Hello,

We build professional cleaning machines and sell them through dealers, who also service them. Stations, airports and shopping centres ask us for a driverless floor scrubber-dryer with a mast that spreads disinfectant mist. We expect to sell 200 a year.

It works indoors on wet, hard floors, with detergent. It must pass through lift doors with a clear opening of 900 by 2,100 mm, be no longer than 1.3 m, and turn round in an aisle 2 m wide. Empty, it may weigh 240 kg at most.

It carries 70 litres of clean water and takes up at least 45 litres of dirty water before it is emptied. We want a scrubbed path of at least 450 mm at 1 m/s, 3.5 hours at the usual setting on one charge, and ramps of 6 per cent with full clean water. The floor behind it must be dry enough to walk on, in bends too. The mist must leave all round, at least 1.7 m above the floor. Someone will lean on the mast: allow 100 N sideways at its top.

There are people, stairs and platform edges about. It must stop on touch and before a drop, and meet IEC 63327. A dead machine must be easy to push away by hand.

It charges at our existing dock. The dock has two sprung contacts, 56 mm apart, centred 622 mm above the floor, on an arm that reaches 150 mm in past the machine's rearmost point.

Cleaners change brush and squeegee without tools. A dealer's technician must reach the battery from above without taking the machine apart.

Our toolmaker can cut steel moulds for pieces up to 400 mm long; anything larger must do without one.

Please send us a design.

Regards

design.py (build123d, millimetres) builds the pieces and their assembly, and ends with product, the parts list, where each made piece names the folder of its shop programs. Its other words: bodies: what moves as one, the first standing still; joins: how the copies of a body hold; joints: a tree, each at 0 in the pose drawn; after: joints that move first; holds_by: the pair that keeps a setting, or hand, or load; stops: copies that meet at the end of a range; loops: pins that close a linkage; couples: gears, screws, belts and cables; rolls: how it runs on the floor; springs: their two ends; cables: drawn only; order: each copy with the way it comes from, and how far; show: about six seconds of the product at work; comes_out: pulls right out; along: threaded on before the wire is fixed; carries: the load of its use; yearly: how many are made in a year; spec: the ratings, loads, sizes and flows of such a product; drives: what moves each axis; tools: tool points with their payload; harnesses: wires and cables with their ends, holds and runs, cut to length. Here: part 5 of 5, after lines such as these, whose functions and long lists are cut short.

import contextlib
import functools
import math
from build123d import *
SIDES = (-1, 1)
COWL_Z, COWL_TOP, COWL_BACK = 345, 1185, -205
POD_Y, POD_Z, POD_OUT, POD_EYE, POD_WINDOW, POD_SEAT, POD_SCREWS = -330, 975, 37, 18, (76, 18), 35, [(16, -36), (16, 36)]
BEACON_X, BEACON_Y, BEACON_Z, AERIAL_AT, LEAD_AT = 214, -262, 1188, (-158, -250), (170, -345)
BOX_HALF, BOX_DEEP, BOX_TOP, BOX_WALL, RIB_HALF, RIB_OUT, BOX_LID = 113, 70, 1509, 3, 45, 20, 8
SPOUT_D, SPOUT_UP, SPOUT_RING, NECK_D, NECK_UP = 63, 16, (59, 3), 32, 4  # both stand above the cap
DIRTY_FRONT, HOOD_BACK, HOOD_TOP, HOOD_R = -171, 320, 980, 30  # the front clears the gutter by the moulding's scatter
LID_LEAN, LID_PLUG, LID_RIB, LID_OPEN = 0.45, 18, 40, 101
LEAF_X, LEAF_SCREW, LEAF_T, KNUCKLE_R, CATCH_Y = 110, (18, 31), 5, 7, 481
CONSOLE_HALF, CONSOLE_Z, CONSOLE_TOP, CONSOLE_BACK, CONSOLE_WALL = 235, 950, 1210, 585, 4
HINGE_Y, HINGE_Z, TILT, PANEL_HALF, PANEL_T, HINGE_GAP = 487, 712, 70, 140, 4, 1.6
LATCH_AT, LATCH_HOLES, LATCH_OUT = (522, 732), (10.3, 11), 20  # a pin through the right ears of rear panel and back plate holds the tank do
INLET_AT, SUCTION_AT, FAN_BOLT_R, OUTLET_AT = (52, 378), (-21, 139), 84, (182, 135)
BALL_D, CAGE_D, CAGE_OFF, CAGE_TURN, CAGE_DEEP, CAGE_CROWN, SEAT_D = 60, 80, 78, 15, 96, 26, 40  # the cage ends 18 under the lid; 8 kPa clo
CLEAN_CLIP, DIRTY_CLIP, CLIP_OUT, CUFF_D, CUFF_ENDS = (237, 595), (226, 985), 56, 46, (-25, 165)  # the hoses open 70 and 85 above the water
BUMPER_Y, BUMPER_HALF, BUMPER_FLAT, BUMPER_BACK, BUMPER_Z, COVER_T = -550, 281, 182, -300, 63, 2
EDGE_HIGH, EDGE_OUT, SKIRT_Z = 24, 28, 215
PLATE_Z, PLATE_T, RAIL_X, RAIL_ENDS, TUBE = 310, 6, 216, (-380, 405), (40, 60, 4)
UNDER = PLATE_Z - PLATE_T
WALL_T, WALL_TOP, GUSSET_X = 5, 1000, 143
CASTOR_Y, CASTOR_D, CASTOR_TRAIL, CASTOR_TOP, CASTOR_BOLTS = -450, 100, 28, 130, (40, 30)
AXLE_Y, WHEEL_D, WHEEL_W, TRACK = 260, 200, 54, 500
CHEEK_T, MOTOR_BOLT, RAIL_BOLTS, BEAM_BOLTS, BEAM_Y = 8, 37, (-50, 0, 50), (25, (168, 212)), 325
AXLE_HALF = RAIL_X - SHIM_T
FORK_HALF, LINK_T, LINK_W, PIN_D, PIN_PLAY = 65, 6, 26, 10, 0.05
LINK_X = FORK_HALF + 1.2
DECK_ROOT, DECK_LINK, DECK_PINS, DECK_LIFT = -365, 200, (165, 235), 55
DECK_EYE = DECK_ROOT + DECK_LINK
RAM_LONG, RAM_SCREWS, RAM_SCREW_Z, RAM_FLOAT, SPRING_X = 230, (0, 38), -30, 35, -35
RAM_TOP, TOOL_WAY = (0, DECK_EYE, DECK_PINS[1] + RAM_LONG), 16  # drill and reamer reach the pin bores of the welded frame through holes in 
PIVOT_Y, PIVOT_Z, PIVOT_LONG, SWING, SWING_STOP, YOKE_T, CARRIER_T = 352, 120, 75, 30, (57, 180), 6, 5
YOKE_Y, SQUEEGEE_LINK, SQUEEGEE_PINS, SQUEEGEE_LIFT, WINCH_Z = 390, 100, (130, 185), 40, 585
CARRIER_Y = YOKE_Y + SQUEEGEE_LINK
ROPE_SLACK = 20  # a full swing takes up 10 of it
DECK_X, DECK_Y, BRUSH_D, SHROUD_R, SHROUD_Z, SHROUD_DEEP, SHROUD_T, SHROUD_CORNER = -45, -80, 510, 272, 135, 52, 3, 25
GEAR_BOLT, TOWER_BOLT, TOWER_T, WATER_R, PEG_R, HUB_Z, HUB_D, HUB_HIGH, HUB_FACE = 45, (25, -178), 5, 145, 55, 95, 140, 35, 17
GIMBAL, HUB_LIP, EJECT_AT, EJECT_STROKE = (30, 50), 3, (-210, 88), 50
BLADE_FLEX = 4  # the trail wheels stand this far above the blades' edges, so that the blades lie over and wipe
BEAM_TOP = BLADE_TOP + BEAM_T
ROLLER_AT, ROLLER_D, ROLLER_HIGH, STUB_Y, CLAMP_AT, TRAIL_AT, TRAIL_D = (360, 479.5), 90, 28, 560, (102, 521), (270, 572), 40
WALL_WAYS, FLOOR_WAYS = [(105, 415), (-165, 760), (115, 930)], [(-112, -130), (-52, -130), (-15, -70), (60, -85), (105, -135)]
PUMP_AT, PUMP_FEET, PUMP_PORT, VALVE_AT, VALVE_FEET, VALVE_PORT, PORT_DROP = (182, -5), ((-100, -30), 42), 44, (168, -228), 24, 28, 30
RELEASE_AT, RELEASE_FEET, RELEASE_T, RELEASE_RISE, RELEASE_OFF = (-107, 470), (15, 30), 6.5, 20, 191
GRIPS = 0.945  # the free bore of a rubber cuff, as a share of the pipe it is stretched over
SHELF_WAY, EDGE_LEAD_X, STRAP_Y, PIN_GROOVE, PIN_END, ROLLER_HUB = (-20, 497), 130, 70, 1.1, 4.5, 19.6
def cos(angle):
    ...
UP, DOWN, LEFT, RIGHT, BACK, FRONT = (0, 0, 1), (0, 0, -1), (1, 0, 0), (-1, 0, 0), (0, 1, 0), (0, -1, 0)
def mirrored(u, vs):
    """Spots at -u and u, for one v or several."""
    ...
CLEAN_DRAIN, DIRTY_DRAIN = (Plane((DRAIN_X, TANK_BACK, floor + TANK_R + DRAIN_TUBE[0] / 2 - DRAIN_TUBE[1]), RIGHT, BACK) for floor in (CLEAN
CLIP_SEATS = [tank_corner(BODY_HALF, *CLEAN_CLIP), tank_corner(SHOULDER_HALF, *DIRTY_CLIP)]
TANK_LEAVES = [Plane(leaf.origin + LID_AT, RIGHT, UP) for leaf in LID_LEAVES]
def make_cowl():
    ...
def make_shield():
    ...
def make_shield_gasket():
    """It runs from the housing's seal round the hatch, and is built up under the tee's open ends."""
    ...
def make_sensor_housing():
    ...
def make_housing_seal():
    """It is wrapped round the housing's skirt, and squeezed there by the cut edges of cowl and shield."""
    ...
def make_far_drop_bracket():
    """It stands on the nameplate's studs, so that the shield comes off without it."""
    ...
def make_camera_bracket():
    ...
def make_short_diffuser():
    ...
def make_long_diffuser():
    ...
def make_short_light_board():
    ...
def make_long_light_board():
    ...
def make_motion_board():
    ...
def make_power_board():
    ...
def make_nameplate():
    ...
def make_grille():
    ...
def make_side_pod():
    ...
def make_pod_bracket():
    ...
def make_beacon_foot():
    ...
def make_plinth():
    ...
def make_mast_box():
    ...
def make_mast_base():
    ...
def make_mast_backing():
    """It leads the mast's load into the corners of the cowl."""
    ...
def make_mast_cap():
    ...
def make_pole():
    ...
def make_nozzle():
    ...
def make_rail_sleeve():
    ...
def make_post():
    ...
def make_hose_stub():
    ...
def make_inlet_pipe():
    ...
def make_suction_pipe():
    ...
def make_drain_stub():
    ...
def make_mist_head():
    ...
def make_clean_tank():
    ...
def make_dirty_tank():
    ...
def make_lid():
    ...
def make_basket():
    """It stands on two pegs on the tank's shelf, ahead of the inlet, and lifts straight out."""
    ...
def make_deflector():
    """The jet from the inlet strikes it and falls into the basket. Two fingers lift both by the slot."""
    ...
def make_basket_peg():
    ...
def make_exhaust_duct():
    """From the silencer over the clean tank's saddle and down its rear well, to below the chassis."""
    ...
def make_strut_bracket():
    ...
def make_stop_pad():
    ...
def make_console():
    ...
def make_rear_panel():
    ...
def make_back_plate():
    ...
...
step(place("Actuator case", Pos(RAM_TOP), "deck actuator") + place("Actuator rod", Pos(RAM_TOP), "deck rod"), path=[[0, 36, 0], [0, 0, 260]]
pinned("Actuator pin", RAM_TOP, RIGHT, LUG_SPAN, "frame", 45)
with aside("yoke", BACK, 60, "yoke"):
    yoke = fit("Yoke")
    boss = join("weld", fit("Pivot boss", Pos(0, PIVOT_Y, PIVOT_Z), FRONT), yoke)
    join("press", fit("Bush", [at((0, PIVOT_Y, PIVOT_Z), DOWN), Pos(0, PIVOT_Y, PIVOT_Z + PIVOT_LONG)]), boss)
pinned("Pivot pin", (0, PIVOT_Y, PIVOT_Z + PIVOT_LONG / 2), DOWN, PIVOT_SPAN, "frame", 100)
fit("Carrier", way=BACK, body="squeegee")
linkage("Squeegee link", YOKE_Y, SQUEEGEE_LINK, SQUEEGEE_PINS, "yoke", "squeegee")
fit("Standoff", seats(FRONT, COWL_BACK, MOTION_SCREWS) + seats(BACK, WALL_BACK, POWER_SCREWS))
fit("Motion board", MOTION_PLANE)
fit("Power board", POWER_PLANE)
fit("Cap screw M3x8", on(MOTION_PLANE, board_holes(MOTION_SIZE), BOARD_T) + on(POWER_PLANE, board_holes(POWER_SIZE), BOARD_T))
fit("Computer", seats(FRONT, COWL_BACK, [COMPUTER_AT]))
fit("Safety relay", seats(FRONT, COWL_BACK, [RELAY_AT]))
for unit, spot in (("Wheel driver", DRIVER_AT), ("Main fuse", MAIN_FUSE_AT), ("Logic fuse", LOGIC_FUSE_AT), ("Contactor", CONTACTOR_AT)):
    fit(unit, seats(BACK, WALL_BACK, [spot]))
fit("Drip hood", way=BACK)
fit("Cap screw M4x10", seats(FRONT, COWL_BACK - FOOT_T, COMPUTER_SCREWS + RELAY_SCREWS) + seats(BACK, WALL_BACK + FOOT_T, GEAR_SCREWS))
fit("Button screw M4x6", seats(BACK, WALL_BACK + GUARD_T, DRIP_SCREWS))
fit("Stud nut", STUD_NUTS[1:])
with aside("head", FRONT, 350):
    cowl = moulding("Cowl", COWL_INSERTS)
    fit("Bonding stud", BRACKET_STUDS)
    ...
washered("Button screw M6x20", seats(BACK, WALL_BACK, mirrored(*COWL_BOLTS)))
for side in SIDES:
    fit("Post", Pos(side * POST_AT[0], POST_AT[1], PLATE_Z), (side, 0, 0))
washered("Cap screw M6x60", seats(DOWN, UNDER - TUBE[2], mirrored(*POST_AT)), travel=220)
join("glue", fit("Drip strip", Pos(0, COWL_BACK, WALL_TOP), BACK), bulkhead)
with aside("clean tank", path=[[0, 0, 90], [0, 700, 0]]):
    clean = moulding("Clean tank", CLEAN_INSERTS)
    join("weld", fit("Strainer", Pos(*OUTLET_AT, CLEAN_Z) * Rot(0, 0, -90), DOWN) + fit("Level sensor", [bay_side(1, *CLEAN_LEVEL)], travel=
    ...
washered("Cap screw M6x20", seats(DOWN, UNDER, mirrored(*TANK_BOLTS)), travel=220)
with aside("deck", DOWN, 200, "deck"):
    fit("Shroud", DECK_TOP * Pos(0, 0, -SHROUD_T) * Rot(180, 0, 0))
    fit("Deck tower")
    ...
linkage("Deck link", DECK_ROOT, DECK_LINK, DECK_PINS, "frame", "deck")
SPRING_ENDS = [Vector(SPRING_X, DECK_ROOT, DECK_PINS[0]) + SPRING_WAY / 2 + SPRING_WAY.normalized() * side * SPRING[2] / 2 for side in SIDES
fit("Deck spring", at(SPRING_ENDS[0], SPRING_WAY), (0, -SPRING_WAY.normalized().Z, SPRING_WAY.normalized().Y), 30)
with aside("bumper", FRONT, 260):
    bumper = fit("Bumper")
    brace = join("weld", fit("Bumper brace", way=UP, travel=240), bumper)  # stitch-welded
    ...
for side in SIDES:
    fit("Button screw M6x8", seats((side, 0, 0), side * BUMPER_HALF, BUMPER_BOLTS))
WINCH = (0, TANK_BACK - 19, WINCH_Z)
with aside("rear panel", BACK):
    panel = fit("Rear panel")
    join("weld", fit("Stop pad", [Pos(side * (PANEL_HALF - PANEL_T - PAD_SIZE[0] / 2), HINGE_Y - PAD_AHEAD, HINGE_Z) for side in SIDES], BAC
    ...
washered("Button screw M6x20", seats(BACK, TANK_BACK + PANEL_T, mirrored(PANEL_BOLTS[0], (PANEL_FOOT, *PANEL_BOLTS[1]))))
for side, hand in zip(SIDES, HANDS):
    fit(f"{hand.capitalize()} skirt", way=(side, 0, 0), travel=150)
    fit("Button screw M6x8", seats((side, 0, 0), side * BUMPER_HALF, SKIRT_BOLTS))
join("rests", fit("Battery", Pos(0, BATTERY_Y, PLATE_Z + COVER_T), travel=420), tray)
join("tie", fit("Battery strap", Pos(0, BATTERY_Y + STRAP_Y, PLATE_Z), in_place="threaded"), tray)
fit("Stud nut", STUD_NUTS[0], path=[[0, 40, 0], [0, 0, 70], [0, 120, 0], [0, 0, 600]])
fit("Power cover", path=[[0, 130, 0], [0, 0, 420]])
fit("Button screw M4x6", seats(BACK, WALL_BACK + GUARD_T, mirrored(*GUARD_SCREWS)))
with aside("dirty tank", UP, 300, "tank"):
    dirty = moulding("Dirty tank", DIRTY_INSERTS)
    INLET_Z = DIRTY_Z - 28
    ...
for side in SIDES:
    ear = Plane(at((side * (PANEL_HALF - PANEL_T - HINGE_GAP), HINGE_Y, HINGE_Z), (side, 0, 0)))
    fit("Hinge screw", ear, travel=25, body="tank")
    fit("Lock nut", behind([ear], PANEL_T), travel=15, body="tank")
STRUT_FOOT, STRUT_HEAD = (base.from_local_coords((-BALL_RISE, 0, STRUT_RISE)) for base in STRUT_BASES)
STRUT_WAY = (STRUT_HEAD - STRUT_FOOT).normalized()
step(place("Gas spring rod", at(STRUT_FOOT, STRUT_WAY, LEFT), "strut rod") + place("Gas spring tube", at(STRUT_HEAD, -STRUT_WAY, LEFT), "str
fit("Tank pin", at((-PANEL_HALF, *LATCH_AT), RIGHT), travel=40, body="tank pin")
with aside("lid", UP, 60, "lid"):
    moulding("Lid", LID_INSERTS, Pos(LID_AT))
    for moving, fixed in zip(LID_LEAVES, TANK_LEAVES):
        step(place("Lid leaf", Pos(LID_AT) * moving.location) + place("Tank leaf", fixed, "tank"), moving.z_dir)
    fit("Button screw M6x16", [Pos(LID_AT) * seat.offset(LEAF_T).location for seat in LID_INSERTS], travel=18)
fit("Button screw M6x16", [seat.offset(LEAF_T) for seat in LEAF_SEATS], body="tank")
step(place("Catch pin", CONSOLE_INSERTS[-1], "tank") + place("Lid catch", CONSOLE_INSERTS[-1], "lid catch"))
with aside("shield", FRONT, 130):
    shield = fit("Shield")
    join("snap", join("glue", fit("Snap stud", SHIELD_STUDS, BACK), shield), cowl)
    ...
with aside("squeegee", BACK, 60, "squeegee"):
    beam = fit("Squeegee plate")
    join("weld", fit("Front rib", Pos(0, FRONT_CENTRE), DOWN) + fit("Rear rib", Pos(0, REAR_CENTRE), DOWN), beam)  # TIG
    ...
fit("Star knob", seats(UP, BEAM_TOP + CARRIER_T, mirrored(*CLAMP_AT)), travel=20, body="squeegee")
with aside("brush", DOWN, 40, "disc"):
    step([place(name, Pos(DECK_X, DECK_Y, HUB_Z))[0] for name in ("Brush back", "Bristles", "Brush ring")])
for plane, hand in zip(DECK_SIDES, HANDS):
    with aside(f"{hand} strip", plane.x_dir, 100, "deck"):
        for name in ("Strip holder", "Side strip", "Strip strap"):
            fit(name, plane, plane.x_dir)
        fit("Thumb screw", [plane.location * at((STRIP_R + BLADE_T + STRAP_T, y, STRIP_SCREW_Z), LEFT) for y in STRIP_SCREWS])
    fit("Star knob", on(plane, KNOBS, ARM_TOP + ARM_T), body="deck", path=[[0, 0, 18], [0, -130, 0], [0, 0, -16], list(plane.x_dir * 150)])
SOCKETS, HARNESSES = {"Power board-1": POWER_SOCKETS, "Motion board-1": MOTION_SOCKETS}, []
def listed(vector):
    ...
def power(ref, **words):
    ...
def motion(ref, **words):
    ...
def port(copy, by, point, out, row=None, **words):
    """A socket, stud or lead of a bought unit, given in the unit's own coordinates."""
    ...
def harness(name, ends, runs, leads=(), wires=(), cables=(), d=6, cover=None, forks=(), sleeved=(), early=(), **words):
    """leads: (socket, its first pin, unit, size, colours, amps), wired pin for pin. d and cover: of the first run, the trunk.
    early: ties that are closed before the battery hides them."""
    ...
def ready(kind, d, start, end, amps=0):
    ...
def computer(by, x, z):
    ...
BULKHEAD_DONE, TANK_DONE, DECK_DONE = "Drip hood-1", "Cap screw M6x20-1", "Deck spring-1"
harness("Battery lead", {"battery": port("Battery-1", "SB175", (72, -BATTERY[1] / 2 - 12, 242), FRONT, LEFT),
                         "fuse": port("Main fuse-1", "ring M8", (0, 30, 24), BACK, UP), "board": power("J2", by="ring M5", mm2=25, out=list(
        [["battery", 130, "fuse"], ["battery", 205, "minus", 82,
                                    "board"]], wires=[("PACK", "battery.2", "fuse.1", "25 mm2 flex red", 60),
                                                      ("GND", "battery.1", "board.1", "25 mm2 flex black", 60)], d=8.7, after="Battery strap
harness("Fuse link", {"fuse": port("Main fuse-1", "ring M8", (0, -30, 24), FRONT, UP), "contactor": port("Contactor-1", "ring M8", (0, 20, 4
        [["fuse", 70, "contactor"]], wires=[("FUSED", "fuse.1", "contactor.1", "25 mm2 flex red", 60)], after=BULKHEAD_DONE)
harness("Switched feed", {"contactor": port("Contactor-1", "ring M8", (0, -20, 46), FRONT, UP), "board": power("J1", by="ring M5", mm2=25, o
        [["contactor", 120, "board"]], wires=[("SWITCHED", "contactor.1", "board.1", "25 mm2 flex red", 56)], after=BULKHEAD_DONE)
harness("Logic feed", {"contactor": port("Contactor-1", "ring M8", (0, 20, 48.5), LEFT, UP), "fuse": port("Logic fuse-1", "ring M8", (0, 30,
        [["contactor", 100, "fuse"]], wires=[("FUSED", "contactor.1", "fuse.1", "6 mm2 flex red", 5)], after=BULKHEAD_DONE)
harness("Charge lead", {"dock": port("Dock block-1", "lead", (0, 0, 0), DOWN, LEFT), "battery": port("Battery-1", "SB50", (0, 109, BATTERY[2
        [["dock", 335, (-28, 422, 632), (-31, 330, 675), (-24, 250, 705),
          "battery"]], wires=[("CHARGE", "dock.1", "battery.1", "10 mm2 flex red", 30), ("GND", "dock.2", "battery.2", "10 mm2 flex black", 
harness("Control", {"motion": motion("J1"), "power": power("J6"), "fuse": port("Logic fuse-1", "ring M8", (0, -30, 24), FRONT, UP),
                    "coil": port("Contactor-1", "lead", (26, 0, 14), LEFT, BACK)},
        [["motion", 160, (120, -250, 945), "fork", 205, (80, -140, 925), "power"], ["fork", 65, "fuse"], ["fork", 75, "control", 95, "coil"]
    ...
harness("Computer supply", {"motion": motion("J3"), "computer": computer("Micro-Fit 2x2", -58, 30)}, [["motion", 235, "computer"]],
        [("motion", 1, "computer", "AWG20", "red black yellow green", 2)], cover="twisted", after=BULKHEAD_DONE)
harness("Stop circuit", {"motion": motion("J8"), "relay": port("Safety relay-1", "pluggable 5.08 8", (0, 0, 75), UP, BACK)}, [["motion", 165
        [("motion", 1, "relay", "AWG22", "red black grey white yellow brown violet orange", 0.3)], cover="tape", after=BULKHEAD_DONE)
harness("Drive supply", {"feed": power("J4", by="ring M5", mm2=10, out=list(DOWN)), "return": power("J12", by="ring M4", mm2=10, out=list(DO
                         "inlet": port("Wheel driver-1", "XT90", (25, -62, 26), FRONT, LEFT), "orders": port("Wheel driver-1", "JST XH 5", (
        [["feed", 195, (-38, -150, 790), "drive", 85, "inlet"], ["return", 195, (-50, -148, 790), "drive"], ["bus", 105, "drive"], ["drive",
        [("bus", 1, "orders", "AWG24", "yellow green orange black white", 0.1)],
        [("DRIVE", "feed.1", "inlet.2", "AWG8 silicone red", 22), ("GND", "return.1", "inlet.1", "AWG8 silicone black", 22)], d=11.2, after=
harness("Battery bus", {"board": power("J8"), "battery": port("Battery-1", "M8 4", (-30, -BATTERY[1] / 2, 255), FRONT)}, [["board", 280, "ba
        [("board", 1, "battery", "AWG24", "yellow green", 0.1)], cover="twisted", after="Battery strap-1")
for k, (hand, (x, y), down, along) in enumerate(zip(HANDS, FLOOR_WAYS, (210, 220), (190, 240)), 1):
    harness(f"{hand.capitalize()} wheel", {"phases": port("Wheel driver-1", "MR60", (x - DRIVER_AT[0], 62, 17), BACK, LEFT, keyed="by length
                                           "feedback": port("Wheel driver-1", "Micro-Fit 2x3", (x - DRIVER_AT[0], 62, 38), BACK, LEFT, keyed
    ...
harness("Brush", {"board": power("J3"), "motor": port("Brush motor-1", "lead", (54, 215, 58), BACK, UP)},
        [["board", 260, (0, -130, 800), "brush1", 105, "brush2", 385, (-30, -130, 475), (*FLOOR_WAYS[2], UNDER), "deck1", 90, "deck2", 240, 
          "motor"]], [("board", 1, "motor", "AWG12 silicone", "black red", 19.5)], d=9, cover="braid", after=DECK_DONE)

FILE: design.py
harness("Water and deck lift", {"board": power("J7"), "pump": port("Pump-1", "Superseal 2", (-134, 0, -34), RIGHT, BACK, keyed="by length"),
                                "valve": port("Valve-1", "Superseal 2", (0, 28, -60), BACK, LEFT, keyed="by length"),
                                "lift": port("Actuator case-1", "lead", (38, 19, -20), BACK, LEFT), "level": port("Level sensor-1", "lead", (0, 0, 12), UP, LEFT)},
        [["board", 185, "water1", 130, "water2", 265, (72, -130, 410), (*FLOOR_WAYS[3], 340), "fork", 105, "pump"], ["water2", 145, (75, -130, 450), "lift"],
         ["water2", 245, "level"], ["fork", 175, "valve"]],
        [("board", 1, "pump", "AWG18", "red white", 0.9), ("board", 3, "valve", "AWG18", "red blue", 0.2), ("board", 5, "lift", "AWG18", "brown grey", 2),
         ("board", 7, "level", "AWG24", "orange violet black", 0.02)],
        forks={"fork": ((*FLOOR_WAYS[3], 290), DOWN)}, d=7.5, cover="braid", after=TANK_DONE)
harness("Tank", {"outlet": power("J5"), "board": power("J11"),
                 "fan": {"on": "Suction motor-1", "by": "lead", "at": [SUCTION_AT[0], SUCTION_AT[1] + 48, HOOD_TOP - 130], "out": list(BACK), "row": list(LEFT)},
                 "level": port("Level sensor-2", "lead", (0, 0, 12), UP, LEFT)},
        [["outlet", 315, "low1", 233, "low2", 150, (-110, 252, 642), "saddle1", 245, (-62, 462, 668), "sill", 200, (-62, 305, 712), "hood", 170, (-56, 260, 848), "fan"],
         ["board", 215, "low1"], ["hood", 255, (-105, 275, 875), "level"]],
        [("outlet", 1, "fan", "AWG12 silicone", "black red", 13.7), ("board", 1, "level", "AWG24 silicone", "orange violet black", 0.02)], d=9, cover="braid", early=("low1", "low2"))
CONSOLE_UNITS = [("key", "Key switch-1", "JST VH 2", 40), ("stop", "Stop button-1", "JST XH 4", 40), ("screen", "Screen-1", "USB-C", 0),
                 ("eye", "Round camera-2", "micro USB", 18)]
harness("Console", {"motion": motion("J2"), "power": power("J10"), "usb1": computer("USB-C", -82, 18), "usb2": computer("USB-C", -82, 44),
                    "lift": port("Actuator case-2", "lead", (38, 19, -20), BACK, LEFT), "rocker": port("Drive switch-1", "M8 3", (14, 20, 9), LEFT),
                    "release": port("Release switch-1", "lead", (-35, 0, RELEASE_T), DOWN, BACK),
                    **{end: port(copy, by, (0, 0, -deep), DOWN, LEFT, after=copy) for end, copy, by, deep in CONSOLE_UNITS}},
        [["rear", 95, "fork1", 220, (WALL_WAYS[1][0], -185, WALL_WAYS[1][1]), (-125, -120, 715), "high1", 240, "high2", 195, (-90, 250, 675), "saddle2",
          360, (-45, 400, 650), (-34, 455, 672), (-20, 492, 725), "back", 125, (*SHELF_WAY, CONSOLE_Z), "fork2"],
         ["usb1", 120, "rear"], ["usb2", 125, "rear"], ["motion", 130, "fork1"], ["power", 190, "high1"], ["saddle2", 165, (-46, 355, 642), (-44, 385, 615), "lift"],
         ["fork2", 180, "screen"], ["fork2", 260, "key"], ["fork2", 225, "stop"], ["fork2", 90, "eye"], ["back", 180, (-45, 490, 905), "rocker"],
         ["saddle2", 290, (-58, 355, 642), (-70, 385, 600), (-72, 400, 500), "release"]],
        [("motion", 1, "key", "AWG18 silicone", "red pink", 4.7), ("motion", 3, "stop", "AWG22 silicone", "yellow brown yellow orange", 0.3),
         ("motion", 7, "rocker", "AWG24 silicone", "yellow green blue", 0.01), ("motion", 10, "release", "AWG24 silicone", "brown white orange violet", 0.3),
         ("power", 1, "lift", "AWG18", "brown grey", 2)],
        cables=[ready("USB cable", 4, "usb1", "screen", 1), ready("USB cable", 3.5, "usb2", "eye", 0.4)],
        forks={"fork1": ((WALL_WAYS[1][0], -215, WALL_WAYS[1][1]), BACK), "fork2": ((*SHELF_WAY, CONSOLE_Z + 15), UP)}, d=11.2, cover="braid", sleeved=("stop", "release"))

# ---- Head; the depth cameras get their cables on the bench, and all else is plugged and tied through the hatch in its face
HEAD_DONE = "@head"
harness("Right cameras", {"usb1": computer("USB-C", -35, 18), "usb2": computer("USB-C", -35, 44), "usb3": computer("USB-C", -12, 30),
                          **{end: port(f"Depth camera-{k}", "USB-C", (0, 0, -25), DOWN, LEFT, keyed="by length", after=f"Depth camera-{k}")
                             for k, end in enumerate(("ahead", "down", "pod"), 1)}},
        [["right", 450, (-60, -330, 760), "right ear"], ["usb1", 100, "right"], ["usb2", 110, "right"], ["usb3", 105, "right"],
         ["right ear", 170, "ahead"], ["right ear", 235, (-20, -440, 930), "down"], ["right ear", 340, (-250, POD_Y + 18, POD_Z), "pod"]],
        cables=[ready("USB cable", 4, f"usb{k}", end, 0.5) for k, end in enumerate(("ahead", "down", "pod"), 1)], d=9, cover="braid", after=HEAD_DONE)
harness("Left cameras", {"usb1": computer("USB-C", 48, 18), "usb2": computer("USB-C", 48, 44), "usb3": computer("USB-C", 22, 30),
                         "colour": port("Colour camera-1", "USB-C", (0, 0, 0), DOWN, LEFT),
                         "dome": port("Panoramic camera-1", "lead", (0, 0, -18), DOWN), "eye": port("Round camera-1", "micro USB", (0, 0, -18), DOWN, LEFT)},
        [["left", 450, (70, -330, 760), "left ear"], ["usb1", 100, "left"], ["usb2", 110, "left"], ["usb3", 105, "left"], ["left ear", 150, "colour"],
         ["left ear", 255, "dome"], ["left ear", 250, "eye"]],
        cables=[ready("USB cable", 4, f"usb{k}", end, 0.4) for k, end in enumerate(("colour", "dome", "eye"), 1)], d=9, cover="braid", after=HEAD_DONE)
harness("Aerial lead", {"modem": port("Computer-1", "SMA", (-95, 20, 35), RIGHT), "tip": port("Aerial-1", "lead", (0, 0, -16), DOWN)},
        [["modem", 450, (-200, -250, 700), "aerial", 255, "tip"]],
        cables=[ready("coax", 2.8, "modem", "tip")], d=2.8, after=HEAD_DONE)
LIGHT_BOARDS = {"bar1": "Short light board-1", "bar2": "Short light board-2", "stem": "Long light board-1"}
harness("Lights", {"motion": motion("J4"), **{end: {"board": copy, "ref": "J1", "keyed": "all alike"} for end, copy in LIGHT_BOARDS.items()}},
        [["motion", 115, "lights", 500, (-70, -400, 680), "shield", 190, (-10, -500, 760), "stem"], ["shield", 220, (-60, -500, 830), "bar1"],
         ["shield", 270, (40, -490, 820), "bar2"]],
        [("motion", 2 * k + 1, end, "AWG24", "red blue", 0.12) for k, end in enumerate(LIGHT_BOARDS)], d=4.8, cover="tape", after=HEAD_DONE)
harness("Far drop sensor", {"motion": motion("J9"), "sensor": port("Drop sensor-1", "M8 3", (0, 0, 0), UP)},
        [["motion", 100, "drop", 345, (8, -300, 690), (0, -400, 620), "sensor"]], [("motion", 1, "sensor", "AWG24", "red white black", 0.05)], d=3.6, cover="tape", after=HEAD_DONE)

harness("Mast", {"motion": motion("J5", fitted_in_place=True), "beacon": port("Beacon-1", "lead", (0, 0, -20), DOWN, LEFT),
                 "mist": {**port("Mist plug-1", "M12 4", (0, 0, 42), UP), "on": "Mist generator-1", "drawn": "Mist plug-1", "fitted_in_place": True}},
        [["motion", 105, "mast", 310, (*LEAD_AT, COWL_TOP - 40), "bush", 285, (195, -338, 1275), (245, -320, 1275), (225, -305, 1243), "mist"],
         ["mast", 280, (190, BEACON_Y, 1120), "beacon"]],
        [("motion", 3, "beacon", "AWG24", "red brown", 0.25)], cables=[{**ready("2x0.34 cable", 4.4, "motion", "mist"),
                                                                        "cores": [["MIST_P", "1", "1", "brown", 1.8], ["MIST_N", "2", "3", "blue", 1.8]]}], d=5.8, after=HEAD_DONE)
HARNESSES[-1]["holds"]["bush"] = {"by": "Lead grommet-1", "at": [*LEAD_AT, COWL_TOP], "along": list(UP)}

# ---- Bumper and lidar: all plugs down here are sealed
SLEEVES = "by numbered sleeves"
RANGERS = {f"sonar{k}": port(f"Sonar-{k}", "M8 3", (0, 0, -16), DOWN, keyed=SLEEVES) for k in range(1, 7)}
harness("Bumper", {"plug1": motion("J7"), "plug2": motion("J6"), "network": computer("RJ45", 78, 30), "lidar": port("Lidar-1", "M12 8", (32, 0, -24), LEFT), **RANGERS,
                   **{f"lamp{k}": port(f"Lamp-{k}", "M8 4", (0, 0, -20), DOWN, keyed=SLEEVES) for k in (1, 2)},
                   **{f"drop{k}": port(f"Drop sensor-{k + 1}", "M8 3", (0, 0, 0), UP, keyed=SLEEVES) for k in (1, 2)},
                   "edge": port("Contact strip-1", "M8 4", (EDGE_LEAD_X, BUMPER_Y, BUMPER_Z + EDGE_HIGH / 2), BACK, keyed=SLEEVES)},
        [["plug1", 200, "nose1", 190, "nose2", 445, (125, -245, 450), (WALL_WAYS[0][0], COWL_BACK, WALL_WAYS[0][1]), (*FLOOR_WAYS[4], UNDER), (98, -180, 262), "nose3",
          120, "nose4",
          235, (185, -490, 225), "front1", 145, "front2", 145, "front3"],
         ["plug2", 160, "nose1"], ["network", 185, "nose2"], ["nose4", 165, "lidar"],
         ["front1", 100, "sonar4"], ["front1", 175, "sonar5"], ["front1", 210, "sonar6"], ["front1", 130, "lamp2"],
         ["front1", 215, (125, -465, 110), "edge"], ["front1", 215, (150, -440, 135), "drop2"],
         ["front3", 110, "sonar1"], ["front3", 155, "sonar2"], ["front3", 185, "sonar3"], ["front3", 115, "lamp1"], ["front3", 215, (-150, -440, 135), "drop1"]],
        [*[(f"plug{k // 3 + 1}", k % 3 * 3 + 1, end, "AWG24", "red white black", 0.02) for k, end in enumerate(RANGERS)],
         *[(f"plug{k}", 10, f"lamp{k}", "AWG24", "red blue", 0.17) for k in (1, 2)],
         *[(f"plug{k}", 12, f"drop{k}", "AWG24", "red white black", 0.05) for k in (1, 2)], ("plug2", 15, "edge", "AWG24", "grey white", 0.01)],
        cables=[ready("Cat6", 5, "network", "lidar", 0.1)], d=11.6, cover="braid", after="@bumper")

# ---- Clean water: strainer, pump, valve, brush; each hose has the loop or the length to be drawn 17 back and pushed into its second port
ELBOW_MOUTHS = [port(f"Water elbow-{k}", "fitting", (0, -22, 18), FRONT) for k in (1, 2)]
for name, start, end, via, after in (
        ("Feed hose", port("Strainer-1", "fitting", (0, -24, -30), FRONT), ELBOW_MOUTHS[0], [185, (88, 96, 277)], TANK_DONE),
        ("Pressure hose", port("Pump-1", "fitting", (0, -PUMP_PORT, -PORT_DROP), FRONT), port("Valve-1", "fitting", (0, VALVE_PORT, -PORT_DROP), BACK), [153], TANK_DONE),
        ("Deck hose", port("Valve-1", "fitting", (0, -VALVE_PORT, -PORT_DROP), FRONT), ELBOW_MOUTHS[1], [350, (135, -300, 215), (105, -200, 165)], DECK_DONE)):
    harness(name, {"from": start, "to": end}, [["from", *via, "to"]], cables=[ready("PU hose 8x6", 8, "from", "to")], after=after)


def hinge(name, carrier, point, axis, moves=None, **words):
    return {"name": name, "type": "hinge", "on": carrier, "moves": moves or name, "at": list(point), "axis": list(axis), **words}


def parallelogram(tool, root, root_y, long, heights, lift):
    """The hinges and the closing pins of four parallel links."""
    drop = round(math.degrees(math.asin(lift / long)), 2)
    links = [(f"{hand} {level} {tool} link", side * (LINK_X + LINK_T / 2), z) for level, z in zip(("lower", "upper"), heights) for side, hand in zip(SIDES, HANDS)]
    joints = [hinge(name, root, (x, root_y, z), RIGHT, range=[0, drop]) for name, x, z in links]
    joints.append(hinge(f"{tool} level", links[0][0], (links[0][1], root_y + long, links[0][2]), LEFT, tool, range=[0, drop]))
    return joints, [{"between": [name, tool], "at": [x, root_y + long, z], "axis": list(LEFT)} for name, x, z in links[1:]], drop


DECK_JOINTS, DECK_LOOPS, DECK_DROP = parallelogram("deck", "frame", DECK_ROOT, DECK_LINK, DECK_PINS, DECK_LIFT)
SQUEEGEE_JOINTS, SQUEEGEE_LOOPS, SQUEEGEE_DROP = parallelogram("squeegee", "yoke", YOKE_Y, SQUEEGEE_LINK, SQUEEGEE_PINS, SQUEEGEE_LIFT + BLADE_FLEX)
ROPE_TOP, ROPE_FOOT = Vector(*WINCH[:2], WINCH_Z - RAM_LONG - 5), Vector(0, CARRIER_Y, SQUEEGEE_PINS[1] + 4)
ROPE_LEAN = YOKE_Y + SQUEEGEE_LINK * cos(SQUEEGEE_DROP) - ROPE_TOP.Y
ROPE_OUT = round((ROPE_TOP - ROPE_FOOT).Z + SQUEEGEE_LIFT + BLADE_FLEX - math.sqrt((ROPE_TOP - ROPE_FOOT).length ** 2 - ROPE_LEAN ** 2), 1) + ROPE_SLACK
TILT_CENTRE = Vector(0, HINGE_Y, HINGE_Z)
STRUT_OPEN = TILT_CENTRE + (STRUT_HEAD - TILT_CENTRE).rotate(Axis.X, -TILT) - STRUT_FOOT
STRUT_SWING, STRUT_OUT = math.ceil(STRUT_OPEN.get_angle(STRUT_WAY)), math.ceil(STRUT_OPEN.length - (STRUT_HEAD - STRUT_FOOT).length)
FLOAT_RISE = round(CAGE_DEEP - 3 - (BALL_D + math.sqrt(BALL_D ** 2 - SEAT_D ** 2)) / 2, 1)


def drain_hose(body, mouth, clip, *loop):
    """From the cuff on the tank, through a loop that hangs by its weight, up to the clipped end."""
    return {"d": CUFF_D - 2, "finish": "black rubber", "through": [[body, listed(mouth.offset(45).origin), list(BACK)], *[["frame", list(point), list(way)] for point, way in loop],
                                                                  [body, listed(upright(clip).offset(CUFF_ENDS[0]).origin), list(UP)]]}


def brake_cable(side):
    x, start = side * (AXLE_HALF - CHEEK_T - RELEASE_OFF), RELEASE_SEAT.from_local_coords((-5 * side, -45, 11))
    stops = [(start, DOWN), ((start.X, start.Y, 275), DOWN), ((x - 80, 425, 234), (0.7, -1, 0)), ((x - 8, BEAM_Y - 5, 237), (0.3, -1, 0)), ((x, AXLE_Y, WHEEL_D / 2 + 56), DOWN)]
    return {"d": 5, "finish": "black rubber", "through": [["frame", listed(point), list(way)] for point, way in stops]}


def copies(name, piece):
    return [spot * piece for spot in PLACES[name]]


if __name__ == "__main__":
    assembly = Compound(children=[
        *copies("Chassis plate", make_chassis_plate()),  # Chassis plate
        *copies("Castor cheek", make_castor_cheek()),  # Castor cheek
        *copies("Castor seat", make_castor_seat()),  # Castor seat
        *copies("Cross member", make_cross_member()),  # Cross member
        *copies("Rail", make_rail()),  # Rail
        *copies("Rail sleeve", make_rail_sleeve()),  # Rail sleeve
        *copies("Post", make_post()),  # Post
        *copies("Bulkhead", make_bulkhead()),  # Bulkhead
        *copies("Gusset", make_gusset()),  # Gusset
        *copies("Lug", make_lug()),  # Lug
        *copies("Battery tray", make_battery_tray()),  # Battery tray
        *copies("Wall grommet", make_grommet(WALL_T)),  # Wall grommet
        *copies("Floor grommet", make_grommet(PLATE_T)),  # Floor grommet
        *copies("Tie mount", make_tie_mount()),  # Tie mount
        *copies("Pump", make_pump()),  # Pump
        *copies("Valve", make_valve()),  # Valve
        *copies("Cap screw M5x10", make_cap_screw(5, 10)),  # Cap screw M5x10
        *copies("Lidar", make_lidar()),  # Lidar
        *copies("Lidar window", make_lidar_window()),  # Lidar window
        *copies("Button screw M4x12", make_button_screw(4, 12)),  # Button screw M4x12
        *copies("Button screw M4x6", make_button_screw(4, 6)),  # Button screw M4x6
        *copies("Castor plate", make_castor_plate()),  # Castor plate
        *copies("Castor fork", make_castor_fork()),  # Castor fork
        *copies("Castor wheel", make_castor_wheel()),  # Castor wheel
        *copies("Bolt M8x20", make_hex_bolt(20)),  # Bolt M8x20
        *copies("Lock nut", make_nut(8, 13, 6.8, 2.4)),  # Lock nut
        *copies("Axle beam", make_axle_beam()),  # Axle beam
        *copies("Pivot bracket", make_pivot_bracket()),  # Pivot bracket
        *copies("Swing buffer", make_swing_buffer()),  # Swing buffer
        *copies("Small lock nut", make_nut(6, 10, 5.2, 1.8)),  # Small lock nut
        *copies("Axle cheek", make_axle_cheek()),  # Axle cheek
        *copies("Wheel motor", make_wheel_motor()),  # Wheel motor
        *copies("Wheel shaft", make_wheel_shaft()),  # Wheel shaft
        *copies("Key", make_key()),  # Key
        *copies("Cap screw M8x20", make_cap_screw(8, 20)),  # Cap screw M8x20
        *copies("Wheel centre", make_wheel_centre()),  # Wheel centre
        *copies("Tyre", make_tyre()),  # Tyre
        *copies("End washer", make_end_washer()),  # End washer
        *copies("Bolt M8x16", make_hex_bolt(16)),  # Bolt M8x16
        *copies("Bolt M8x65", make_hex_bolt(65)),  # Bolt M8x65
        *copies("Actuator case", make_actuator_case()),  # Actuator case
        *copies("Actuator rod", make_actuator_rod()),  # Actuator rod
        *copies("Actuator pin", make_actuator_pin()),  # Actuator pin
        *copies("Clip", make_clip()),  # Clip
        *copies("Shroud", make_shroud()),  # Shroud
        *copies("Deck tower", make_deck_tower()),  # Deck tower
        *copies("Brush motor", make_brush_motor()),  # Brush motor
        *copies("Brush shaft", make_brush_shaft()),  # Brush shaft
        *copies("Brush hub", make_brush_hub()),  # Brush hub
        *copies("Brush magnet", make_brush_magnet()),  # Brush magnet
        *copies("Water elbow", make_water_elbow()),  # Water elbow
        *copies("Strip arm", make_strip_arm()),  # Strip arm
        *copies("Weld nut", make_nut(8, 14, 6.5)),  # Weld nut
        *copies("Button screw M6x16", make_button_screw(6, 16)),  # Button screw M6x16
        *copies("Link shaft", make_link_shaft()),  # Link shaft
        *copies("Deck link", make_deck_link()),  # Deck link
        *copies("Bush", make_bush()),  # Bush
        *copies("Deck spring", make_deck_spring()),  # Deck spring
        *copies("Yoke", make_yoke()),  # Yoke
        *copies("Pivot boss", make_pivot_boss()),  # Pivot boss
        *copies("Pivot pin", make_pivot_pin()),  # Pivot pin
        *copies("Carrier", make_carrier()),  # Carrier
        *copies("Squeegee link", make_squeegee_link()),  # Squeegee link
        *copies("Standoff", make_standoff()),  # Standoff
        *copies("Motion board", make_motion_board()),  # Motion board
        *copies("Power board", make_power_board()),  # Power board
        *copies("Cap screw M3x8", make_cap_screw(3, 8)),  # Cap screw M3x8
        *copies("Computer", make_computer()),  # Computer
        *copies("Wheel driver", make_wheel_driver()),  # Wheel driver
        *copies("Main fuse", make_fuse_holder()),  # Main fuse
        *copies("Logic fuse", make_fuse_holder()),  # Logic fuse
        *copies("Contactor", make_contactor()),  # Contactor
        *copies("Drip hood", make_drip_hood()),  # Drip hood
        *copies("Cap screw M4x10", make_cap_screw(4, 10)),  # Cap screw M4x10
        *copies("Stud nut", make_nut(8, 13, 6.8)),  # Stud nut
        *copies("Cowl", make_cowl()),  # Cowl
        *copies("Insert", make_insert()),  # Insert
        *copies("Shield", make_shield()),  # Shield
        *copies("Bonding stud", make_bonding_stud()),  # Bonding stud
        *copies("Short diffuser", make_short_diffuser()),  # Short diffuser
        *copies("Short light board", make_short_light_board()),  # Short light board
        *copies("Tapping screw 2.9x9.5", make_tapping_screw(2.9, 9.5)),  # Tapping screw 2.9x9.5
        *copies("Long diffuser", make_long_diffuser()),  # Long diffuser
        *copies("Long light board", make_long_light_board()),  # Long light board
        *copies("Nameplate", make_nameplate()),  # Nameplate
        *copies("Camera bracket", make_camera_bracket()),  # Camera bracket
        *copies("Depth camera", make_depth_camera()),  # Depth camera
        *copies("Colour camera", make_colour_camera()),  # Colour camera
        *copies("Flange nut", make_flange_nut()),  # Flange nut
        *copies("Sensor housing", make_sensor_housing()),  # Sensor housing
        *copies("Panoramic camera", make_panoramic_camera()),  # Panoramic camera
        *copies("Panel nut", make_nut(22, 27, 5)),  # Panel nut
        *copies("Pod bracket", make_pod_bracket()),  # Pod bracket
        *copies("Side pod", make_side_pod()),  # Side pod
        *copies("Button screw M5x16", make_button_screw(5, 16)),  # Button screw M5x16
        *copies("Round camera", make_round_camera()),  # Round camera
        *copies("Grille", make_grille()),  # Grille
        *copies("Aerial", make_aerial()),  # Aerial
        *copies("Lead grommet", make_lead_grommet()),  # Lead grommet
        *copies("Beacon foot", make_beacon_foot()),  # Beacon foot
        *copies("Tapping screw 4.2x16", make_tapping_screw(4.2, 16)),  # Tapping screw 4.2x16
        *copies("Beacon", make_beacon()),  # Beacon
        *copies("Mast base", make_mast_base()),  # Mast base
        *copies("Mist generator", make_mist_generator()),  # Mist generator
        *copies("Mast box", make_mast_box()),  # Mast box
        *copies("Mast backing", make_mast_backing()),  # Mast backing
        *copies("Cap screw M6x25", make_cap_screw(6, 25)),  # Cap screw M6x25
        *copies("Plinth", make_plinth()),  # Plinth
        *copies("Mist plug", make_mist_plug()),  # Mist plug
        *copies("Mast cap", make_mast_cap()),  # Mast cap
        *copies("Pole", make_pole()),  # Pole
        *copies("Mist head", make_mist_head()),  # Mist head
        *copies("Nozzle", make_nozzle()),  # Nozzle
        *copies("Fill plug", make_fill_plug()),  # Fill plug
        *copies("Button screw M6x20", make_button_screw(6, 20)),  # Button screw M6x20
        *copies("Button screw M6x12", make_button_screw(6, 12)),  # Button screw M6x12
        *copies("Cap screw M6x60", make_cap_screw(6, 60)),  # Cap screw M6x60
        *copies("Bumper", make_bumper()),  # Bumper
        *copies("Drop bracket", make_drop_bracket()),  # Drop bracket
        *copies("Contact strip", make_contact_strip()),  # Contact strip
        *copies("Sonar", make_sonar()),  # Sonar
        *copies("Lamp", make_lamp()),  # Lamp
        *copies("Drop sensor", make_drop_sensor()),  # Drop sensor
        *copies("Button screw M6x8", make_button_screw(6, 8)),  # Button screw M6x8
        *copies("Clean tank", make_clean_tank()),  # Clean tank
        *copies("Strainer", make_strainer()),  # Strainer
        *copies("Level sensor", make_level_sensor()),  # Level sensor
        *copies("Breather", make_breather()),  # Breather
        *copies("Filler neck", make_filler_neck()),  # Filler neck
        *copies("Drain stub", make_drain_stub()),  # Drain stub
        *copies("Hose clip", make_hose_clip()),  # Hose clip
        *copies("Drain hose", make_drain_hose()),  # Drain hose
        *copies("Drain clamp", make_hose_clamp(CUFF_D - 1)),  # Drain clamp
        *copies("Filler cap", make_filler_cap()),  # Filler cap
        *copies("Buffer", make_buffer()),  # Buffer
        *copies("Tie anchor", make_tie_mount(10)),  # Tie anchor
        *copies("Cap screw M6x20", make_cap_screw(6, 20)),  # Cap screw M6x20
        *copies("Rear panel", make_rear_panel()),  # Rear panel
        *copies("Dock contact", make_dock_contact()),  # Dock contact
        *copies("Dock block", make_dock_block()),  # Dock block
        *copies("Right skirt", make_right_skirt()),  # Right skirt
        *copies("Left skirt", make_left_skirt()),  # Left skirt
        *copies("Battery", make_battery()),  # Battery
        *copies("Battery strap", make_battery_strap()),  # Battery strap
        *copies("Dirty tank", make_dirty_tank()),  # Dirty tank
        *copies("Inlet pipe", make_inlet_pipe()),  # Inlet pipe

        *copies("Suction pipe", make_suction_pipe()),  # Suction pipe
        *copies("Basket", make_basket()),  # Basket
        *copies("Inlet elbow", make_inlet_elbow()),  # Inlet elbow
        *copies("Hose cuff", make_hose_cuff()),  # Hose cuff
        *copies("Float cage", make_float_cage()),  # Float cage
        *copies("Float ball", make_float_ball()),  # Float ball
        *copies("Cage clamp", make_hose_clamp(55.94)),  # Cage clamp
        *copies("Lid seal", make_lid_seal()),  # Lid seal
        *copies("Fan mount", make_fan_mount()),  # Fan mount
        *copies("Suction motor", make_suction_motor()),  # Suction motor
        *copies("Fan gasket", make_fan_gasket()),  # Fan gasket
        *copies("Cap screw M6x12", make_cap_screw(6, 12)),  # Cap screw M6x12
        *copies("Exhaust elbow", make_exhaust_elbow()),  # Exhaust elbow
        *copies("Muffler", make_muffler()),  # Muffler
        *copies("Back plate", make_back_plate()),  # Back plate
        *copies("Handle flange", make_handle_flange()),  # Handle flange
        *copies("Handle", make_handle()),  # Handle
        *copies("Grip", make_grip()),  # Grip
        *copies("Console", make_console()),  # Console
        *copies("Stop button", make_stop_button()),  # Stop button
        *copies("Key switch", make_key_switch()),  # Key switch
        *copies("Screen", make_screen()),  # Screen
        *copies("Washer", make_washer()),  # Washer
        *copies("Hinge screw", make_shoulder_screw(10)),  # Hinge screw
        *copies("Lid", make_lid()),  # Lid
        *copies("Squeegee plate", make_squeegee_plate()),  # Squeegee plate
        *copies("Front rib", make_front_rib()),  # Front rib
        *copies("Rear rib", make_rear_rib()),  # Rear rib
        *copies("Hose stub", make_hose_stub()),  # Hose stub
        *copies("Front blade", make_front_blade()),  # Front blade
        *copies("Front strap", make_front_strap()),  # Front strap
        *copies("Rear blade", make_rear_blade()),  # Rear blade
        *copies("Rear strap", make_rear_strap()),  # Rear strap
        *copies("Thumb screw", make_thumb_screw()),  # Thumb screw
        *copies("End roller", make_end_roller()),  # End roller
        *copies("Roller screw", make_shoulder_screw(20)),  # Roller screw
        *copies("Trail fork", make_trail_fork()),  # Trail fork
        *copies("Trail wheel", make_trail_wheel()),  # Trail wheel
        *copies("Thin nut", make_nut(8, 13, 4)),  # Thin nut
        *copies("Star knob", make_star_knob()),  # Star knob
        *copies("Brush back", make_brush_back()),  # Brush back
        *copies("Bristles", make_bristles()),  # Bristles
        *copies("Brush ring", make_brush_ring()),  # Brush ring
        *copies("Strip holder", make_strip_holder()),  # Strip holder
        *copies("Side strip", make_side_strip()),  # Side strip
        *copies("Strip strap", make_strip_strap()),  # Strip strap
        *copies("Axle shim", make_axle_shim()),  # Axle shim
        *copies("Gimbal bush", make_gimbal_bush()),  # Gimbal bush
        *copies("Ejector guide", make_ejector_guide()),  # Ejector guide
        *copies("Ejector rod", make_ejector_rod()),  # Ejector rod
        *copies("Safety relay", make_safety_relay()),  # Safety relay
        *copies("Spout ring", make_spout_ring()),  # Spout ring
        *copies("Neck grommet", make_grommet(BOX_LID, NECK_D * GRIPS, 42)),  # Neck grommet
        *copies("Drip strip", make_drip_strip()),  # Drip strip
        *copies("Bumper brace", make_bumper_brace()),  # Bumper brace
        *copies("Drain stopper", make_drain_stopper()),  # Drain stopper
        *copies("Strut bracket", make_strut_bracket()),  # Strut bracket
        *copies("Ball stud", make_ball_stud()),  # Ball stud
        *copies("Duct clamp", make_duct_clamp()),  # Duct clamp
        *copies("Exhaust duct", make_exhaust_duct()),  # Exhaust duct
        *copies("Exhaust funnel", make_exhaust_funnel()),  # Exhaust funnel
        *copies("Stop pad", make_stop_pad()),  # Stop pad
        *copies("Release base", make_release_base()),  # Release base
        *copies("Release lever", make_release_lever()),  # Release lever
        *copies("Power cover", make_power_cover()),  # Power cover
        *copies("Cleanout neck", make_cleanout_neck()),  # Cleanout neck
        *copies("Cleanout cap", make_cleanout_cap()),  # Cleanout cap
        *copies("Basket peg", make_basket_peg()),  # Basket peg
        *copies("Deflector", make_deflector()),  # Deflector
        *copies("Drive switch", make_drive_switch()),  # Drive switch
        *copies("Gas spring rod", make_gas_spring_rod()),  # Gas spring rod
        *copies("Gas spring tube", make_gas_spring_tube()),  # Gas spring tube
        *copies("Lid leaf", make_lid_leaf()),  # Lid leaf
        *copies("Tank leaf", make_tank_leaf()),  # Tank leaf
        *copies("Catch pin", make_catch_pin()),  # Catch pin
        *copies("Lid catch", make_lid_catch()),  # Lid catch
        *copies("Snap stud", make_snap_stud()),  # Snap stud
        *copies("Housing seal", make_housing_seal()),  # Housing seal
        *copies("Shield gasket", make_shield_gasket()),  # Shield gasket
        *copies("Far drop bracket", make_far_drop_bracket()),  # Far drop bracket
        *copies("Release switch", make_release_switch()),  # Release switch
        *copies("Relief valve", make_relief_valve()),  # Relief valve
        *copies("Access plug", make_access_plug()),  # Access plug
        *copies("Tank pin", make_tank_pin()),  # Tank pin
    ])

product = {
    "name": "Floor scrubber-dryer robot with disinfection mast",
    "yearly": 200,
    "pieces": PIECES,
    "bodies": BODIES,
    "joins": JOINS,
    "joints": [
        *[hinge(f"{hand} wheel", "frame", (side * (RAIL_X - 30), AXLE_Y, WHEEL_D / 2), LEFT) for side, hand in zip(SIDES, HANDS)],
        hinge("castor", "frame", (0, CASTOR_Y, CASTOR_TOP - 17), UP),
        *[hinge(f"{hand} castor wheel", "castor", axle, LEFT) for axle, hand in zip(CASTOR_AXLES, HANDS)],
        # the deck lift ends where the brush meets a level floor; its last 20 mm only run the slot free of the shaft
        hinge("deck actuator", "frame", RAM_TOP, RIGHT, range=[0, 1.55]),
        {"name": "deck lift", "type": "slide", "on": "deck actuator", "moves": "deck rod", "at": [0, DECK_EYE, PLATE_Z + 20], "axis": list(DOWN),
         "range": [0, DECK_LIFT]},
        *DECK_JOINTS,
        hinge("brush", "deck", (DECK_X, DECK_Y, SHROUD_Z + 25), UP),
        # six magnets of 40 N hold a brush of 32 N
        {"name": "disc", "type": "slide", "on": "brush", "moves": "disc", "at": [DECK_X, DECK_Y, HUB_Z + 9], "axis": list(DOWN), "range": [0, 40], "comes_out": True,
         "holds_by": ["Brush magnet-1", "Brush ring-1"]},
        {"name": "ejector", "type": "slide", "on": "deck", "moves": "ejector", "at": list(EJECTOR_SEAT.origin), "axis": list(DOWN), "range": [0, EJECT_STROKE],
         "after": {"disc": 40}, "holds_by": ["Ejector guide-1", "Ejector rod-1"]},
        hinge("squeegee swing", "frame", (0, PIVOT_Y, PIVOT_Z + PIVOT_LONG / 2), UP, "yoke", range=[-SWING, SWING], holds_by="load"),
        {"name": "squeegee lift", "type": "slide", "on": "frame", "moves": "squeegee rod", "at": [*WINCH[:2], WINCH_Z - 140], "axis": list(DOWN), "range": [0, ROPE_OUT]},
        *SQUEEGEE_JOINTS,
        *[hinge(f"{hand} roller", "squeegee", (*spot, BEAM_TOP + 10), UP) for spot, hand in zip(mirrored(*ROLLER_AT), HANDS)],
        *[hinge(f"{hand} trail wheel", "squeegee", axle, LEFT) for axle, hand in zip(TRAIL_AXLES, HANDS)],
        {"name": "tank pin", "type": "slide", "on": "frame", "moves": "tank pin", "at": [-PANEL_HALF, *LATCH_AT], "axis": list(RIGHT), "range": [0, LATCH_OUT],
         "comes_out": True, "holds_by": ["Rear panel-1", "Tank pin-1"]},
        hinge("tank tilt", "frame", (PANEL_HALF, HINGE_Y, HINGE_Z), RIGHT, "tank", range=[0, TILT], after={"tank pin": LATCH_OUT}, holds_by="hand"),
        {"name": "float", "type": "slide", "on": "tank", "moves": "float", "at": list(FLOAT.position), "axis": list(UP), "range": [0, FLOAT_RISE], "holds_by": "load"},
        hinge("strut rod", "frame", STRUT_FOOT, RIGHT, range=[0, STRUT_SWING]),
        {"name": "strut tube", "type": "slide", "on": "strut rod", "moves": "strut tube", "at": list(STRUT_FOOT + STRUT_WAY * 290), "axis": list(STRUT_WAY), "range": [0, STRUT_OUT]},
        hinge("lid catch", "tank", (0, CATCH_Y, CONSOLE_TOP + 4), UP, holds_by=["Catch pin-1", "Lid catch-1"]),
        hinge("lid", "tank", TANK_LEAVES[0].origin, LEFT, range=[0, LID_OPEN], after={"lid catch": 90}, holds_by=["Tank leaf-1", "Lid leaf-1"]),
        hinge("brake release", "frame", RELEASE_SEAT.offset(RELEASE_RISE).origin, RIGHT, range=[0, 90], holds_by=["Release base-1", "Release lever-1"]),
    ],
    "loops": [*DECK_LOOPS, {"between": ["deck rod", "deck"], "at": [0, DECK_EYE, DECK_PINS[1]], "axis": list(LEFT)}, *SQUEEGEE_LOOPS,
              {"between": ["strut tube", "tank"], "at": list(STRUT_HEAD), "axis": list(LEFT)}],
    "couples": [{"follows": "squeegee level", "drive": "squeegee lift", "ratio": SQUEEGEE_DROP / ROPE_OUT, "cable": True}],
    "stops": [
        {"joint": "tank tilt", "at": 0, "between": ["Dirty tank-1", "Buffer-1"]},
        {"joint": "tank tilt", "at": TILT, "between": ["Back plate-1", "Stop pad-1"]},
        {"joint": "lid", "at": LID_OPEN, "between": ["Lid-1", "Pole-1"]},
        *[{"joint": "squeegee swing", "at": -side * SWING, "between": ["Yoke-1", f"Swing buffer-{k}"]} for k, side in enumerate(SIDES, 1)],
    ],
    "springs": [{"copy": "Deck spring-1", "from": ["frame", list(SPRING_ENDS[0])], "to": ["deck", list(SPRING_ENDS[1])]}],
    "rolls": {"along": list(FRONT), "wheels": [["right wheel", "Tyre-1"], ["left wheel", "Tyre-2"], ["right castor wheel", "Castor wheel-1"],
                                               ["left castor wheel", "Castor wheel-2"]]},
    "drives": [
        *[{"joint": f"{hand} wheel", "by": [f"Wheel motor-{k}", f"Wheel shaft-{k}"], "rated": 18, "peak": 40, "speed": 690, "brake": True}
          for k, hand in enumerate(HANDS, 1)],
        {"joint": "brush", "by": ["Brush motor-1", "Brush shaft-1"], "rated": 22, "peak": 45, "speed": 1080},
        *[{"joint": f"{tool} lift", "by": [f"Actuator case-{k}", f"Actuator rod-{k}"], "rated": 750, "peak": 750, "speed": 12, "brake": True}
          for k, tool in enumerate(("deck", "squeegee"), 1)],
    ],
    # the payload is the clean water
    "tools": [{"on": "Clean tank-1", "at": [0, 130, 510], "payload_kg": 70}],
    "carries": [{"on": ["Clean tank-1"], "newtons": 690}, {"on": ["Dirty tank-1"], "newtons": 490}],

    # Rails: battery 25.6 V, 60 A behind the 100 A main fuse. The contactor switches it to the power board: brush 35 A, wheels 50 A, fan 20 A, auxiliary 7.5 A.
    # The 7.5 A logic fuse and the key switch feed the motion board: stop loop 1 A, computer 3 A, mist 3 A, and 2 A for its 12 V 3 A and 3.3 V converters.
    # Wheel motors (11 A), encoders and brakes: wheel driver, by Right wheel and Left wheel; the driver by Drive supply.
    # On the power board: brush motor (19.5 A) by Brush; suction motor (13.7 A) and dirty level switch by Tank; pump, valve, deck actuator and clean level
    # switch by Water and deck lift; squeegee actuator by Console.
    # On the motion board: sonars, drop sensors and lamps by Bumper and Far drop sensor, behind a 1 A fuse; light bars by Lights; beacon and mist generator by Mast.
    # On the computer: cameras and screen on 5 V USB by Right cameras, Left cameras and Console; lidar on Ethernet power by Bumper.
    # Stop circuit: two channels, each through a contact of the stop button, one of the brake release's switch (both by Console) and one of the safety relay,
    # which watches the contact strip (Bumper). One channel drops the contactor and its precharge; the other takes the wheel driver's torque off, so that the
    # brakes fall in, and is the only supply of the power board's gates. No program can bridge the button or the switch.
    # Backing off: two force-guided relays on the motion board bridge the safety relay alone, and in doing so break the wheel driver's FORWARD input.
    # Precharge: 10 ohms (1 A fuse, by Control) fill the 8700 uF behind the contactor in 0.5 s, so that it closes on 2 V. The motion board reads that
    # voltage, and refuses to start if it hasn't fallen after a stop (a welded contact).
    "cables": [
        # the squeegee's lifting rope and the stretch hose that it is sucked through; the rope's swaged loops are left off
        {"d": 3, "finish": "stainless steel", "through": [["squeegee rod", list(ROPE_TOP), list(DOWN)], ["squeegee", list(ROPE_FOOT), [0, 0.3, -1]]]},
        {"d": 40, "finish": "black rubber", "through": [["squeegee", [0, STUB_Y, BEAM_TOP + 55], list(UP)], ["frame", [INLET_AT[0], 405, 480], list(UP)],
                                                        ["tank", [*INLET_AT, INLET_Z - 15], list(UP)]]},
        # drain hoses, 600 and 1000 long with their cuffs: they are opened above the water, then lowered to a floor drain
        drain_hose("frame", CLEAN_DRAIN, CLIP_SEATS[0], ((205, 565, 410), (0.4, 0, 1))),
        drain_hose("tank", DIRTY_DRAIN, CLIP_SEATS[1], ((148, 565, 610), DOWN), ((208, 562, 525), LEFT), ((268, 556, 610), UP), ((268, 552, 720), UP)),
        *[brake_cable(side) for side in SIDES],
    ],
    "harnesses": HARNESSES,
    "order": ORDER,
    "show": [
        {"light": True, "seconds": 0.3},
        {"move": {"deck lift": DECK_LIFT, "squeegee lift": round(ROPE_OUT * 0.9, 1)}, "seconds": 1},
        {"move": {"roll": 500, "brush": 1080, "squeegee swing": 20}, "seconds": 1.3, "steady": True},
        {"move": {"roll": 1000, "brush": 2160, "squeegee swing": -20}, "seconds": 1.3, "steady": True},
        {"move": {"deck lift": 0, "squeegee lift": 0, "squeegee swing": 0}, "seconds": 0.9},
        {"move": {"tank pin": LATCH_OUT}, "seconds": 0.4},
        {"move": {"tank tilt": TILT}, "seconds": 1.2},
        {"move": {"tank tilt": 0}, "seconds": 1},
        {"move": {"tank pin": 0}, "seconds": 0.4},
    ],
    "spec": {"size": [810, 1160, 1930], "grams": 205000, "volts": 25.6, "watts": 872, "run_hours": 2.9,
             "flows": [{"of": "air", "in": [*INLET_AT, INLET_Z + 5], "out": [*SUCTION_AT, HOOD_TOP + 5], "bore": 25}]},
}
